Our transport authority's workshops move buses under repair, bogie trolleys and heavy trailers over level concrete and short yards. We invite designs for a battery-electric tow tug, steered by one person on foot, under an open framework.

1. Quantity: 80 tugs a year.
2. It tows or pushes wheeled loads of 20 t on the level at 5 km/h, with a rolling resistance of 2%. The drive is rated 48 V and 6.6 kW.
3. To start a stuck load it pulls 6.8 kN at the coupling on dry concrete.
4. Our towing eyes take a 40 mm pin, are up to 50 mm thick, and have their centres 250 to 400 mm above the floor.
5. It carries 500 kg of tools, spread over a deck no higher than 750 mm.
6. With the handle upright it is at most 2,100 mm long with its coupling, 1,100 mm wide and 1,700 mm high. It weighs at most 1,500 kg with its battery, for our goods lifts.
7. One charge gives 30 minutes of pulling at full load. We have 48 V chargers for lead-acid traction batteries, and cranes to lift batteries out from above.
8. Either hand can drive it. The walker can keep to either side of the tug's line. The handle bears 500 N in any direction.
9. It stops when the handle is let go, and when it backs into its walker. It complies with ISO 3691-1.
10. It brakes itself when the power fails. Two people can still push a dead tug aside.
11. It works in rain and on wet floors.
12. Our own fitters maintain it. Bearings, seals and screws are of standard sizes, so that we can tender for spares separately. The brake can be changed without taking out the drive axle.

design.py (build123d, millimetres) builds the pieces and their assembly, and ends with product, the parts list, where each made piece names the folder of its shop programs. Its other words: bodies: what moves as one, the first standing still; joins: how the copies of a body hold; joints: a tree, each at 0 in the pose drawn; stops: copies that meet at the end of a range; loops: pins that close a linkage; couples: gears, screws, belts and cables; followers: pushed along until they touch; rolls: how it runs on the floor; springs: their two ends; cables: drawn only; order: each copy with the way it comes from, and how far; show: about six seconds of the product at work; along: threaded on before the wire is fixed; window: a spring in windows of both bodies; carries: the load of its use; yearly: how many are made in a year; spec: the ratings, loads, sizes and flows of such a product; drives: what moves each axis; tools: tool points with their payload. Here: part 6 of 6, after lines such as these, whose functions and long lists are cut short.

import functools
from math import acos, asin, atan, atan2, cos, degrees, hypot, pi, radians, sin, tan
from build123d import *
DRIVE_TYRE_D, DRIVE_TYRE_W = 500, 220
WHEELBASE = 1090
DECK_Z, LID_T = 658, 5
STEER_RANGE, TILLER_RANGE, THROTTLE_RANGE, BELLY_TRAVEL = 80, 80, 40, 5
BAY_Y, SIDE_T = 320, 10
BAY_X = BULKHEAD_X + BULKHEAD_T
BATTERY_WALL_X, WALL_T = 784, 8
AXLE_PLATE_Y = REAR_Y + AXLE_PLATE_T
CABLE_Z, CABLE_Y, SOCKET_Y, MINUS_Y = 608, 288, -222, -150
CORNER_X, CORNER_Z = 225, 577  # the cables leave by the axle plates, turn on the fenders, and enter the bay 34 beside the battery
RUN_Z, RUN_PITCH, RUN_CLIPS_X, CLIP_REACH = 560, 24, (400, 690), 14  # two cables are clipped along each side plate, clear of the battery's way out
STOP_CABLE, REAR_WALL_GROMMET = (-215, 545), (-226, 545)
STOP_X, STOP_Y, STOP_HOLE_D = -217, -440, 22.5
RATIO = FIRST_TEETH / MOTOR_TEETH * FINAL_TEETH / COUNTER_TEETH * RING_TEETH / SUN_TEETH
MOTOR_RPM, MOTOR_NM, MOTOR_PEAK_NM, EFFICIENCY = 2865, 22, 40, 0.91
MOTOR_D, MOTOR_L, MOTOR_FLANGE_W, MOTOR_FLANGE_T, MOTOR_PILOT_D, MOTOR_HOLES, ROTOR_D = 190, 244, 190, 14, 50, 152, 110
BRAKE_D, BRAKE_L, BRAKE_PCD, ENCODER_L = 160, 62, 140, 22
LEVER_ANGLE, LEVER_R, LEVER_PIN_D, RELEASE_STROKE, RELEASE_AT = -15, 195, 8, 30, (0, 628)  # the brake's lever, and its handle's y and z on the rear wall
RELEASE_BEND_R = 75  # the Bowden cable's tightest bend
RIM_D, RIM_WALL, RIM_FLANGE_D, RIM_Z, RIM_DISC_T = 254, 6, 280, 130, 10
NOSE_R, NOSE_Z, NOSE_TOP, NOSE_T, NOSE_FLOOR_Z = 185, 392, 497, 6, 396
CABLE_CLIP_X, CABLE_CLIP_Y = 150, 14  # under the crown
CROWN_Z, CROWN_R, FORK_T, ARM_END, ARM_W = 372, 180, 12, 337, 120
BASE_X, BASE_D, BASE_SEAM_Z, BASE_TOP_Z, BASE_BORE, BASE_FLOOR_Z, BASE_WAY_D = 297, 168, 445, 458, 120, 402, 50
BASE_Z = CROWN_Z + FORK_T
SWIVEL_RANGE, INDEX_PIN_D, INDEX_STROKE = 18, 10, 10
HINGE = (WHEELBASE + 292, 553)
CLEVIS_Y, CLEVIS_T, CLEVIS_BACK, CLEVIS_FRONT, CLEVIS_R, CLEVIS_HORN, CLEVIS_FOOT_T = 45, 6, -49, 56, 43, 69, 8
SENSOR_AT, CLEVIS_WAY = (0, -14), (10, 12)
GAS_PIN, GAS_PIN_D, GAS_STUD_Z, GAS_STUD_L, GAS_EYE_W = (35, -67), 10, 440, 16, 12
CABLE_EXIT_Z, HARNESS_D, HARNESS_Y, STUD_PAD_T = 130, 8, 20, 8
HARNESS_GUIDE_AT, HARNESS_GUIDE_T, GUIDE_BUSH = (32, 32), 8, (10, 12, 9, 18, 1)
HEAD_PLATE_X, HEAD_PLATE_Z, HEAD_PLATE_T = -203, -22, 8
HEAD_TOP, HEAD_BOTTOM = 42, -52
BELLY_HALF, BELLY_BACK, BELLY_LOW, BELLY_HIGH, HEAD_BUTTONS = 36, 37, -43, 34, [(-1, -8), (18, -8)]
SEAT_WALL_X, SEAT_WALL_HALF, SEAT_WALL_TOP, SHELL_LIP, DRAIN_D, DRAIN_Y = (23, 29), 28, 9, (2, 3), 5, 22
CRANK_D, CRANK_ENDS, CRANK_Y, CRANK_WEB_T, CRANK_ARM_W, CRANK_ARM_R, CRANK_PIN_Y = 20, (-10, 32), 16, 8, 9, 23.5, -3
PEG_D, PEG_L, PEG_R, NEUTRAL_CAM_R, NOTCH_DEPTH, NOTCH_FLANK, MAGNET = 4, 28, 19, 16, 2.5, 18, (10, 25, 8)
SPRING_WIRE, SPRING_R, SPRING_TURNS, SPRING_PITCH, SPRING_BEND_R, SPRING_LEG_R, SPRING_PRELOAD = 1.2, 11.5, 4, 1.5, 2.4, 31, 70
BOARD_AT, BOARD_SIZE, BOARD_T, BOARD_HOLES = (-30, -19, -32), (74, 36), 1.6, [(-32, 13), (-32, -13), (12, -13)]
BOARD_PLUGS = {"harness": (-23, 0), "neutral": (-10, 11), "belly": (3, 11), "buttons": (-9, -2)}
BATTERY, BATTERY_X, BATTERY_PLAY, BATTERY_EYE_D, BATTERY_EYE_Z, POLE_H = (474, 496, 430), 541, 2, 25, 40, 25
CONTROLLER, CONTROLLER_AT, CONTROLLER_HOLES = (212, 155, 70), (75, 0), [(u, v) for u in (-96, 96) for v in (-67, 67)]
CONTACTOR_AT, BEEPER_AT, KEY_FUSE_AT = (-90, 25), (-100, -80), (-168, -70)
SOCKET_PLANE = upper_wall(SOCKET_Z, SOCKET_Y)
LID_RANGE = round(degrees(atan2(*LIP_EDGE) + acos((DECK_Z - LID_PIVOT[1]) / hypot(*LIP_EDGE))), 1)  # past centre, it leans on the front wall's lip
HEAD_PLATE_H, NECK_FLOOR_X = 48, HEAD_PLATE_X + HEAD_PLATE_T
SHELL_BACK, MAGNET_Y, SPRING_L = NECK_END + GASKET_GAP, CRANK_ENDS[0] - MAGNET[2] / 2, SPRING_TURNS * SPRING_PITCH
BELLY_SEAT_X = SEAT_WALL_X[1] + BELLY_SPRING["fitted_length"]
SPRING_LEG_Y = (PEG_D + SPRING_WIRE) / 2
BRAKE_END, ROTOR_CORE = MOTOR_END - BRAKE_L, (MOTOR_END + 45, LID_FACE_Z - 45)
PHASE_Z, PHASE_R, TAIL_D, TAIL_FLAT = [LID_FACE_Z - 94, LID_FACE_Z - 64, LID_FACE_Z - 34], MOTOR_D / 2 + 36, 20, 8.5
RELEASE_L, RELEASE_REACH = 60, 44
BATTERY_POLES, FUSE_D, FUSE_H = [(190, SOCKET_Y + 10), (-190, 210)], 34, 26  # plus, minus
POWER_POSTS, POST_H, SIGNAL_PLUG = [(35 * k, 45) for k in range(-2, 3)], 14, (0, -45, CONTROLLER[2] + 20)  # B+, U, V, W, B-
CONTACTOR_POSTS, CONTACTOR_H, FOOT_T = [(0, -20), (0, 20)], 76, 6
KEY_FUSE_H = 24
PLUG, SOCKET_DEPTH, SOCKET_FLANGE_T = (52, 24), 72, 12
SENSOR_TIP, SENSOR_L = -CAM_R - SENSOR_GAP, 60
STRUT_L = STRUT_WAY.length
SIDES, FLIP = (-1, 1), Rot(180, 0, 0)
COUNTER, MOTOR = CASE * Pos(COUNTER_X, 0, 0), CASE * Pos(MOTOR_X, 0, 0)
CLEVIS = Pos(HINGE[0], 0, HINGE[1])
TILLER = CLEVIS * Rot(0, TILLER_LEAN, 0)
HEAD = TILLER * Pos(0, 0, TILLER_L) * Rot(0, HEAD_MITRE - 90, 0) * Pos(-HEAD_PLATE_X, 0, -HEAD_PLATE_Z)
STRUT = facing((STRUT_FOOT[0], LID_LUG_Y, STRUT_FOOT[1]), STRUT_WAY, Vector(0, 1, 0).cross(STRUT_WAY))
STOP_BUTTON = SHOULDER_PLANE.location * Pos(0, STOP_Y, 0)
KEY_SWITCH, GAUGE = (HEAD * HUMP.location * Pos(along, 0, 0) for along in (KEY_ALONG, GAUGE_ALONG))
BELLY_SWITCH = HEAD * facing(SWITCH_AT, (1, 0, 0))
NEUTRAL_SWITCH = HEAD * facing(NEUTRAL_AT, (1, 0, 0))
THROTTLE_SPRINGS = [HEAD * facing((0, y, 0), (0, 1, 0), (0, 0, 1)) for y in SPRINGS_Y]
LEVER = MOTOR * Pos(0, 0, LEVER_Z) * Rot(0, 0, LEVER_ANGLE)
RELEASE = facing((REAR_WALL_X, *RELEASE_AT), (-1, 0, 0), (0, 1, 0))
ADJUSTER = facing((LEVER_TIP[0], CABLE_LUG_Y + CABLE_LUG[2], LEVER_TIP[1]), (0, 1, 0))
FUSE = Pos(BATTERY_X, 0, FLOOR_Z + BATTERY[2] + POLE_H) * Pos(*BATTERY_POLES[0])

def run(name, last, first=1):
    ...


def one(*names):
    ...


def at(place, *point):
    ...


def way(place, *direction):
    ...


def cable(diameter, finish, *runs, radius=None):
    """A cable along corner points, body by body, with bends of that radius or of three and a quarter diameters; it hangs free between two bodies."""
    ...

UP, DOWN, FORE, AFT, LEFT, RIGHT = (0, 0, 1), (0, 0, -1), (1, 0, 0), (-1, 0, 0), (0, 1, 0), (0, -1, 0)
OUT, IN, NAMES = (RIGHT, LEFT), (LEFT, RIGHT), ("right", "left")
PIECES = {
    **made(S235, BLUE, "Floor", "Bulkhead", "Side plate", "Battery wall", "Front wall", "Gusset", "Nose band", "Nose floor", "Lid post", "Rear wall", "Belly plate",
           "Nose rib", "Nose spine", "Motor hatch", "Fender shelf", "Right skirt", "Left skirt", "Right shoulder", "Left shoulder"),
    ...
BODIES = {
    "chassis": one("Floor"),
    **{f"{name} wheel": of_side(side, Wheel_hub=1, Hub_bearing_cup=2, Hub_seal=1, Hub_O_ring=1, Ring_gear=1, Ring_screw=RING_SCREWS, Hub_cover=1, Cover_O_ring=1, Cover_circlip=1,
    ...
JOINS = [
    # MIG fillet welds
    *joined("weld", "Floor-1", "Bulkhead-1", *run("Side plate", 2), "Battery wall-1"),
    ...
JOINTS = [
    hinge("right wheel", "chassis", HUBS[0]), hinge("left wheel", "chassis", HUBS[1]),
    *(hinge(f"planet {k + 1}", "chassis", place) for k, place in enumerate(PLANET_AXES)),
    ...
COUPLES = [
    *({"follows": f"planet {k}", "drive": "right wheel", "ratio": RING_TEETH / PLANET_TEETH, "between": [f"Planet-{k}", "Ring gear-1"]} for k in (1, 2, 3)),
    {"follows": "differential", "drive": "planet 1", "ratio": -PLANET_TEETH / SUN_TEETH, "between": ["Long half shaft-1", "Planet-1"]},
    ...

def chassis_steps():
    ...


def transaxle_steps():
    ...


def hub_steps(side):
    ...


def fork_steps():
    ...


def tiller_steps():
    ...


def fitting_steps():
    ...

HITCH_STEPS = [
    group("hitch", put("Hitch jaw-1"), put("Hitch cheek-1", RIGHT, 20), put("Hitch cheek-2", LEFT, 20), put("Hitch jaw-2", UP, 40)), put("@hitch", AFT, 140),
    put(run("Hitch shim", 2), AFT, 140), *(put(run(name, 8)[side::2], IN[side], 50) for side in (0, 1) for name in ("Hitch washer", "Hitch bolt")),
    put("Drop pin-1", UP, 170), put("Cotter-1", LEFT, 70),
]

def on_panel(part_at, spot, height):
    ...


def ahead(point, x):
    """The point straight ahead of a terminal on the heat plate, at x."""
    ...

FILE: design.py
def beside_battery(side, z, level, diameter=12):
    """Through the axle plate, round the corner on the fender, through the bulkhead, along the upper or lower clips, and to the battery wall."""
    wall_y, run_z = BAY_Y - 1.5 - diameter / 2, RUN_Z + level * RUN_PITCH / 2
    return [(CORNER_X, side * CABLE_Y, z), (BAY_X + 20, side * CABLE_Y, z), (RUN_CLIPS_X[0] - 35, side * wall_y, run_z), (BATTERY_WALL_X - 70, side * wall_y, run_z),
            (BATTERY_WALL_X - 20, side * CABLE_Y, run_z)]


def power_cables():
    plus, minus = at(FUSE, FUSE_D / 2, 0, FUSE_H / 2), (BATTERY_X + BATTERY_POLES[1][0], BATTERY_POLES[1][1], CABLE_Z)
    b_plus, *phases, b_minus = (on_panel(CONTROLLER_AT, spot, CONTROLLER[2] + POST_H) for spot in POWER_POSTS)
    contactor_in, contactor_out = (on_panel(CONTACTOR_AT, spot, CONTACTOR_H) for spot in CONTACTOR_POSTS)
    upper, lower = CORNER_Z + 7, CORNER_Z - 7
    contact = lambda x, y: [at(SOCKET_PLANE.location, x, y, -SOCKET_DEPTH - 42), at(SOCKET_PLANE.location, x, y, -SOCKET_DEPTH)]
    jumper = lambda start, end: [start, ahead(start, -33), ahead(end, -33), end]
    runs = [
        ("red rubber", [plus, ahead(plus, BATTERY_WALL_X + 40), *contact(-16, 8)]),
        ("black rubber", [(minus[0] + 8, minus[1] - 8, CABLE_Z), (minus[0] + minus[1] - MINUS_Y, MINUS_Y, CABLE_Z), (BATTERY_WALL_X + 30, MINUS_Y, CABLE_Z), *contact(16, 8)]),
        ("red rubber", [contactor_in, ahead(contactor_in, -20), (60, -170, upper), (CORNER_X, -170, upper), *beside_battery(-1, upper, 1),
                        (BATTERY_WALL_X + 35, -CABLE_Y, RUN_Z + RUN_PITCH / 2), *contact(-16, -8)]),
        ("black rubber", [b_minus, ahead(b_minus, 0), (100, b_minus[1], lower), (CORNER_X, b_minus[1], lower), *beside_battery(-1, lower, -1),
                          (BATTERY_WALL_X + 35, -CABLE_Y, RUN_Z - RUN_PITCH / 2), *contact(16, -8)]),
        ("red rubber", jumper(contactor_out, b_plus)),
        *(("orange rubber", [terminal, ahead(terminal, -45), at(MOTOR, 0, -PHASE_R - 45, z), at(MOTOR, 0, -PHASE_R, z)]) for terminal, z in zip(phases, PHASE_Z)),
    ]
    key_in, key_out = (on_panel(KEY_FUSE_AT, (u, 0), KEY_FUSE_H) for u in (-12, 12))
    key_pin, tap = on_panel(CONTROLLER_AT, (10, SIGNAL_PLUG[1] - 6), SIGNAL_PLUG[2]), (contactor_in[0] - 4, contactor_in[1] - 8, contactor_in[2])
    key_runs = [[tap, (tap[0], key_in[1], tap[2]), ahead(key_in, tap[0]), key_in], [key_out, ahead(key_out, -52), ahead(key_pin, -52), key_pin]]
    return [*(cable(12, finish, ("chassis", corners)) for finish, corners in runs), *(cable(3, "red rubber", ("chassis", corners)) for corners in key_runs)]


def signal_cables():
    pins = [on_panel(CONTROLLER_AT, (u, SIGNAL_PLUG[1] + v), SIGNAL_PLUG[2]) for u, v in ((30, 6), (18, 6), (4, 6), (-8, 6), (-24, 6), (-28, -6), (-16, -6), (-4, -6))]
    low = lambda pin, x, z: [pin, ahead(pin, x), (x, pin[1], z)]
    coil, beeper = on_panel(CONTACTOR_AT, (26, 0), 25), on_panel(BEEPER_AT, (0, 0), 28)
    brake, encoder, winding = at(MOTOR, 0, -BRAKE_D / 2, BRAKE_END + 8), at(MOTOR, 0, -21, BRAKE_END - 13), at(MOTOR, 0, -MOTOR_D / 2 - 16, PHASE_Z[0] - 32)
    over_motor = lambda pin, x, z, end, rise: [*low(pin, x, z), (x, end[1], z), Vector(end) + Vector(way(MOTOR, 0, -rise, 0)), end]
    stop = at(STOP_BUTTON, 0, 0, -46)
    wall_y, wall_z = REAR_WALL_GROMMET

    def to_the_front(pin, offset, level, diameter):
        """From the controller past the battery, and down the kingpin to the foot of the clevis."""
        y, z, way_out = 185, CORNER_Z + 5 * level, (HINGE[0] + CLEVIS_WAY[0], CLEVIS_WAY[1])
        bay = beside_battery(1, z, level, diameter)
        body = [pin, ahead(pin, -25 + offset), (-25 + offset, y, pin[2]), (60, y, z), (CORNER_X, y, z), *bay, ahead(bay[-1], 830),
                (900, 60 - offset, 540), (950, 3 - offset, NOSE_TOP - 5), (WHEELBASE, 3 - offset, NOSE_TOP - 5), (WHEELBASE, 3 - offset, NOSE_Z + 30)]
        fork = [(WHEELBASE, 3 - offset, NOSE_Z), (WHEELBASE, 3 - offset, CROWN_Z - 29), (WHEELBASE + 48, 3 - offset, CROWN_Z - 29)]
        return body, fork, way_out

    clipped = lambda side, diameter: [(WHEELBASE + CABLE_CLIP_X + x, side * CABLE_CLIP_Y, CROWN_Z - 1.5 - diameter / 2) for x in (-20, 20)]
    body, fork, way_out = to_the_front(pins[0], 0, 1, HARNESS_D)
    fork += [(WHEELBASE + 80, CABLE_CLIP_Y, CROWN_Z - 18), *clipped(1, HARNESS_D), (way_out[0] - 70, CABLE_CLIP_Y, CROWN_Z - 18), (way_out[0], 9, CROWN_Z - 18), (way_out[0], 9, BASE_Z + 2)]
    loop = [HARNESS_GUIDE_AT, (HARNESS_GUIDE_AT[0], 50), (52, 88), (52, CABLE_EXIT_Z), (-11, CABLE_EXIT_Z), (-11, 250)]
    arm = [*(at(TILLER, x, HARNESS_Y, z) for x, z in loop), at(TILLER, 0, 0, 400)]
    plug = lambda name, above=0: (BOARD_AT[0] + BOARD_PLUGS[name][0], BOARD_AT[1] + BOARD_PLUGS[name][1], BOARD_AT[2] + BOARD_T + 14 + above)
    arm += [at(HEAD, HEAD_PLATE_X - 12, 0, HEAD_PLATE_Z), at(HEAD, -160, 0, HEAD_PLATE_Z), at(HEAD, -105, BOARD_AT[1] + 6, 12), at(HEAD, *plug("harness", 28)), at(HEAD, *plug("harness"))]
    harness = cable(HARNESS_D, "black rubber", ("chassis", body), ("steering", fork), ("swivel", [(*way_out, BASE_TOP_Z - 25), (*way_out, BASE_TOP_Z + CLEVIS_FOOT_T)]), ("tiller", arm))
    body, fork, _ = to_the_front(pins[1], 8, -1, 4)
    sensor = (HINGE[0] + SENSOR_AT[0], SENSOR_AT[1])
    fork += [(WHEELBASE + 80, -CABLE_CLIP_Y, CROWN_Z - 16), *clipped(-1, 4), (sensor[0] - 60, -CABLE_CLIP_Y, CROWN_Z - 16), (sensor[0] + 8, -10, CROWN_Z - 16), (sensor[0] + 8, -10, BASE_Z + 2)]
    sensor_foot = HINGE[1] + SENSOR_TIP - SENSOR_L
    branch = lambda side: (NECK_FLOOR_X + 25, 5 * side, HEAD_PLATE_Z + 4)  # the 48 V cores leave the harness at its gland, and keep off the board
    in_head = lambda *points: cable(3, "grey rubber", ("tiller", [point if isinstance(point, list) else at(HEAD, *point) for point in points]))
    return [
        harness, cable(4, "black rubber", ("chassis", body), ("steering", fork), ("swivel", [(*sensor, sensor_foot - 10), (*sensor, sensor_foot)])),
        cable(4, "black rubber", ("release handle", [at(RELEASE, 0, 0, 10 - RELEASE_L), at(RELEASE, 0, 0, 5 - RELEASE_L)]),
              ("chassis", [at(RELEASE, 0, 0, -RELEASE_L - 10), (100, *RELEASE_AT), at(ADJUSTER, 0, 0, 150), at(ADJUSTER, 0, 0, -14)]),
              ("brake lever", [at(LEVER, LEVER_R, 0, 8), at(LEVER, LEVER_R, 0, 5)]), radius=RELEASE_BEND_R),
        cable(6, "grey rubber", ("chassis", over_motor(pins[2], -10, 495, brake, 50))),
        cable(5, "grey rubber", ("chassis", over_motor(pins[3], -22, 490, encoder, 110))),
        cable(4, "grey rubber", ("chassis", [pins[7], ahead(pins[7], -15), (-15, winding[1], pins[7][2]), Vector(winding) + Vector(way(MOTOR, 0, -30, 0)), winding])),
        cable(5, "grey rubber", ("chassis", [pins[4], ahead(pins[4], -45), (-45, -46, pins[4][2]), (coil[0], -46, pins[4][2] + 20), (coil[0], -46, coil[2]), coil])),
        cable(4, "grey rubber", ("chassis", [pins[5], ahead(pins[5], -48), ahead(beeper, -48), beeper])),
        cable(5, "yellow rubber", ("chassis", [*low(pins[6], -36, 392), (-36, wall_y, 392), (-100, wall_y, wall_z), (STOP_CABLE[0], wall_y, wall_z),
                                               (STOP_CABLE[0], STOP_Y + 70, wall_z), at(STOP_BUTTON, 0, 0, -76), stop])),
        in_head(at(KEY_SWITCH, 0, 0, -28), (-148, -14, -12), branch(-1)),
        in_head(at(GAUGE, 0, 0, -20), at(GAUGE, 0, 0, -36), (-135, 16, -8), branch(1)),
        in_head(at(BELLY_SWITCH, 0, 0, -22), (-17, 17, -22), (-19, 8, 2), plug("belly", 18), plug("belly")),
        in_head(at(NEUTRAL_SWITCH, 0, 0, -22), (-64, CRANK_Y, 0), (-64, -2, 14), plug("neutral", 26), plug("neutral")),
        *(in_head((x, y - 6, HEAD_TOP - 15), (x - 6, -24, HEAD_TOP - 15 - x / 4), plug("buttons", 42 - x / 4), plug("buttons")) for x, y in HEAD_BUTTONS),
    ]


# Rail      Source                              Load
# 48 V      battery, through the 300 A fuse on  controller, 160 A rated and 290 A peak; red and black 35 mm2. The charger's plug takes the place of the pull plug
#           its pole, both poles of the pull    and reaches only the battery's two contacts, behind the fuse, so the tug can't drive while it charges
#           plug, and the contactor
# U, V, W   controller, 350 A                   motor; three orange 35 mm2
# 48 V key  ahead of the contactor, through     controller's key input, 1.7 A, and the gauge; key switch (three cores of the tiller harness) and stop button (yellow
#           the 3 A key fuse; thin red wire     two-core) are spliced in series behind the controller's plug, so that either drops the contactor and sets the brake
# 48 V out  three drivers on the key input      brake 1.1 A (grey four-core, with its lever's switch, which bars driving), contactor coil 0.3 A and beeper (grey two-cores)
# 12 V      controller, 0.2 A                   encoder (four-core), tiller sensor (three-core), head board (eight cores of the harness); the winding sensor has a two-core
# The controller reads the Hall sensor, the neutral switch, both contacts of the belly switch, horn and creep on an input each, with no chip between. It drives only while
# sensor and neutral switch agree, and takes an open break contact, like a broken core, for a pressed belly button.
CABLES = power_cables() + signal_cables()

product = {
    "name": "M20 walk-behind electric tow tug",
    "yearly": 80,
    "pieces": PIECES,
    "bodies": BODIES,
    "joins": JOINS,
    "joints": JOINTS,
    "couples": COUPLES,
    "loops": [{"between": ["gas rod", "swivel"], "at": at(CLEVIS, GAS_PIN[0], 0, GAS_PIN[1]), "axis": LEFT},
              {"between": ["strut tube", "deck lid"], "at": at(STRUT, 0, 0, STRUT_L), "axis": LEFT}],
    "followers": [{"joint": "belly plunger", "between": one("Belly plunger", "Belly button"), "toward": -1},
                  {"joint": "neutral plunger", "between": one("Neutral plunger", "Throttle crank"), "toward": -1}],
    "stops": [
        *({"joint": "steering", "at": end * STEER_RANGE, "between": one("Stop sleeve", "Nose floor")} for end in SIDES),
        {"joint": "tiller", "at": 0, "between": one("Stop screw", "Clevis")},
        {"joint": "tiller", "at": TILLER_RANGE, "between": one("Tiller tube", "Heel stop")},
        *({"joint": "throttle", "at": end * THROTTLE_RANGE, "between": one("Throttle crank", "Upper shell")} for end in SIDES),
        *({"joint": "swivel", "at": end * SWIVEL_RANGE, "between": [f"Swivel stop-{k}", f"Base set screw-{k}"]} for k, end in enumerate(SIDES, 1)),
        {"joint": "deck lid", "at": 0, "between": one("Deck lid", "Bulkhead")},
        {"joint": "deck lid", "at": LID_RANGE, "between": one("Deck lid", "Front wall")},
        {"joint": "belly button", "at": 0, "between": one("Belly button", "Upper shell")},
        {"joint": "belly button", "at": BELLY_TRAVEL, "between": one("Belly button", "Lower shell")},
    ],

    "springs": [
        *({"copy": copy, "from": ["tiller", at(place, SPRING_LEG_R, -SPRING_LEG_Y, -SPRING_L / 2)], "to": ["throttle", at(place, PEG_R, SPRING_LEG_Y, SPRING_L / 2)], "window": True}
          for copy, place in zip(run("Throttle spring", 2), THROTTLE_SPRINGS)),
        {"copy": "Belly spring-1", "from": ["tiller", at(HEAD, SEAT_WALL_X[1], 0, 0)], "to": ["belly button", at(HEAD, BELLY_SEAT_X, 0, 0)]},
    ],
    # 53 rpm at the wheels is 5 km/h. The torques are those of the whole axle, which the differential halves between the two wheels
    "drives": [{"joint": "right wheel", "by": one("Motor", "Motor rotor"), "rated": round(MOTOR_NM * RATIO * EFFICIENCY), "peak": round(MOTOR_PEAK_NM * RATIO * EFFICIENCY),
                "speed": round(6 * MOTOR_RPM / RATIO), "brake": True}],
    "tools": [{"on": "Deck lid-1", "at": [BATTERY_X - 150, 0, DECK_Z], "payload_kg": 500}],
    "carries": [{"on": one("Deck lid"), "newtons": 4900}],
    "rolls": {"along": FORE, "driven_by": "right wheel",
              "wheels": [*([f"{name} wheel", f"Drive tyre-{side + 1}"] for side, name in enumerate(NAMES)),
                         *([f"{name} front wheel", f"Front tyre-{side + 1}"] for side, name in enumerate(NAMES))]},
    "cables": CABLES,
    "order": [*chassis_steps(), *transaxle_steps(), *hub_steps(0), *hub_steps(1), *HITCH_STEPS, *fork_steps(), *tiller_steps(), *fitting_steps()],
    "show": [
        {"move": {"tiller": 50}, "seconds": 1},
        {"move": {"throttle": 35, "right wheel": 200}, "seconds": 1.8},
        {"move": {"throttle": 0, "steering": 60}, "seconds": 1},
        {"move": {"steering": -45}, "seconds": 1.2},
        {"move": {"steering": 0, "throttle": -35}, "seconds": 0.8},
        {"move": {"right wheel": 0, "belly button": BELLY_TRAVEL}, "seconds": 1.5},
        {"move": {"tiller": 0, "throttle": 0, "belly button": 0}, "seconds": 0.8},
    ],
    "spec": {"size": [None, 2 * (AXLE_PLATE_Y + RIM_Z) + DRIVE_TYRE_W, 1535], "grams": 1130000, "volts": 48, "watts": 6600,
             "loads": [{"on": "Drop pin-1", "newtons": 6800, "way": AFT}, {"joint": "right wheel", "newton_metres": 980}]},
}
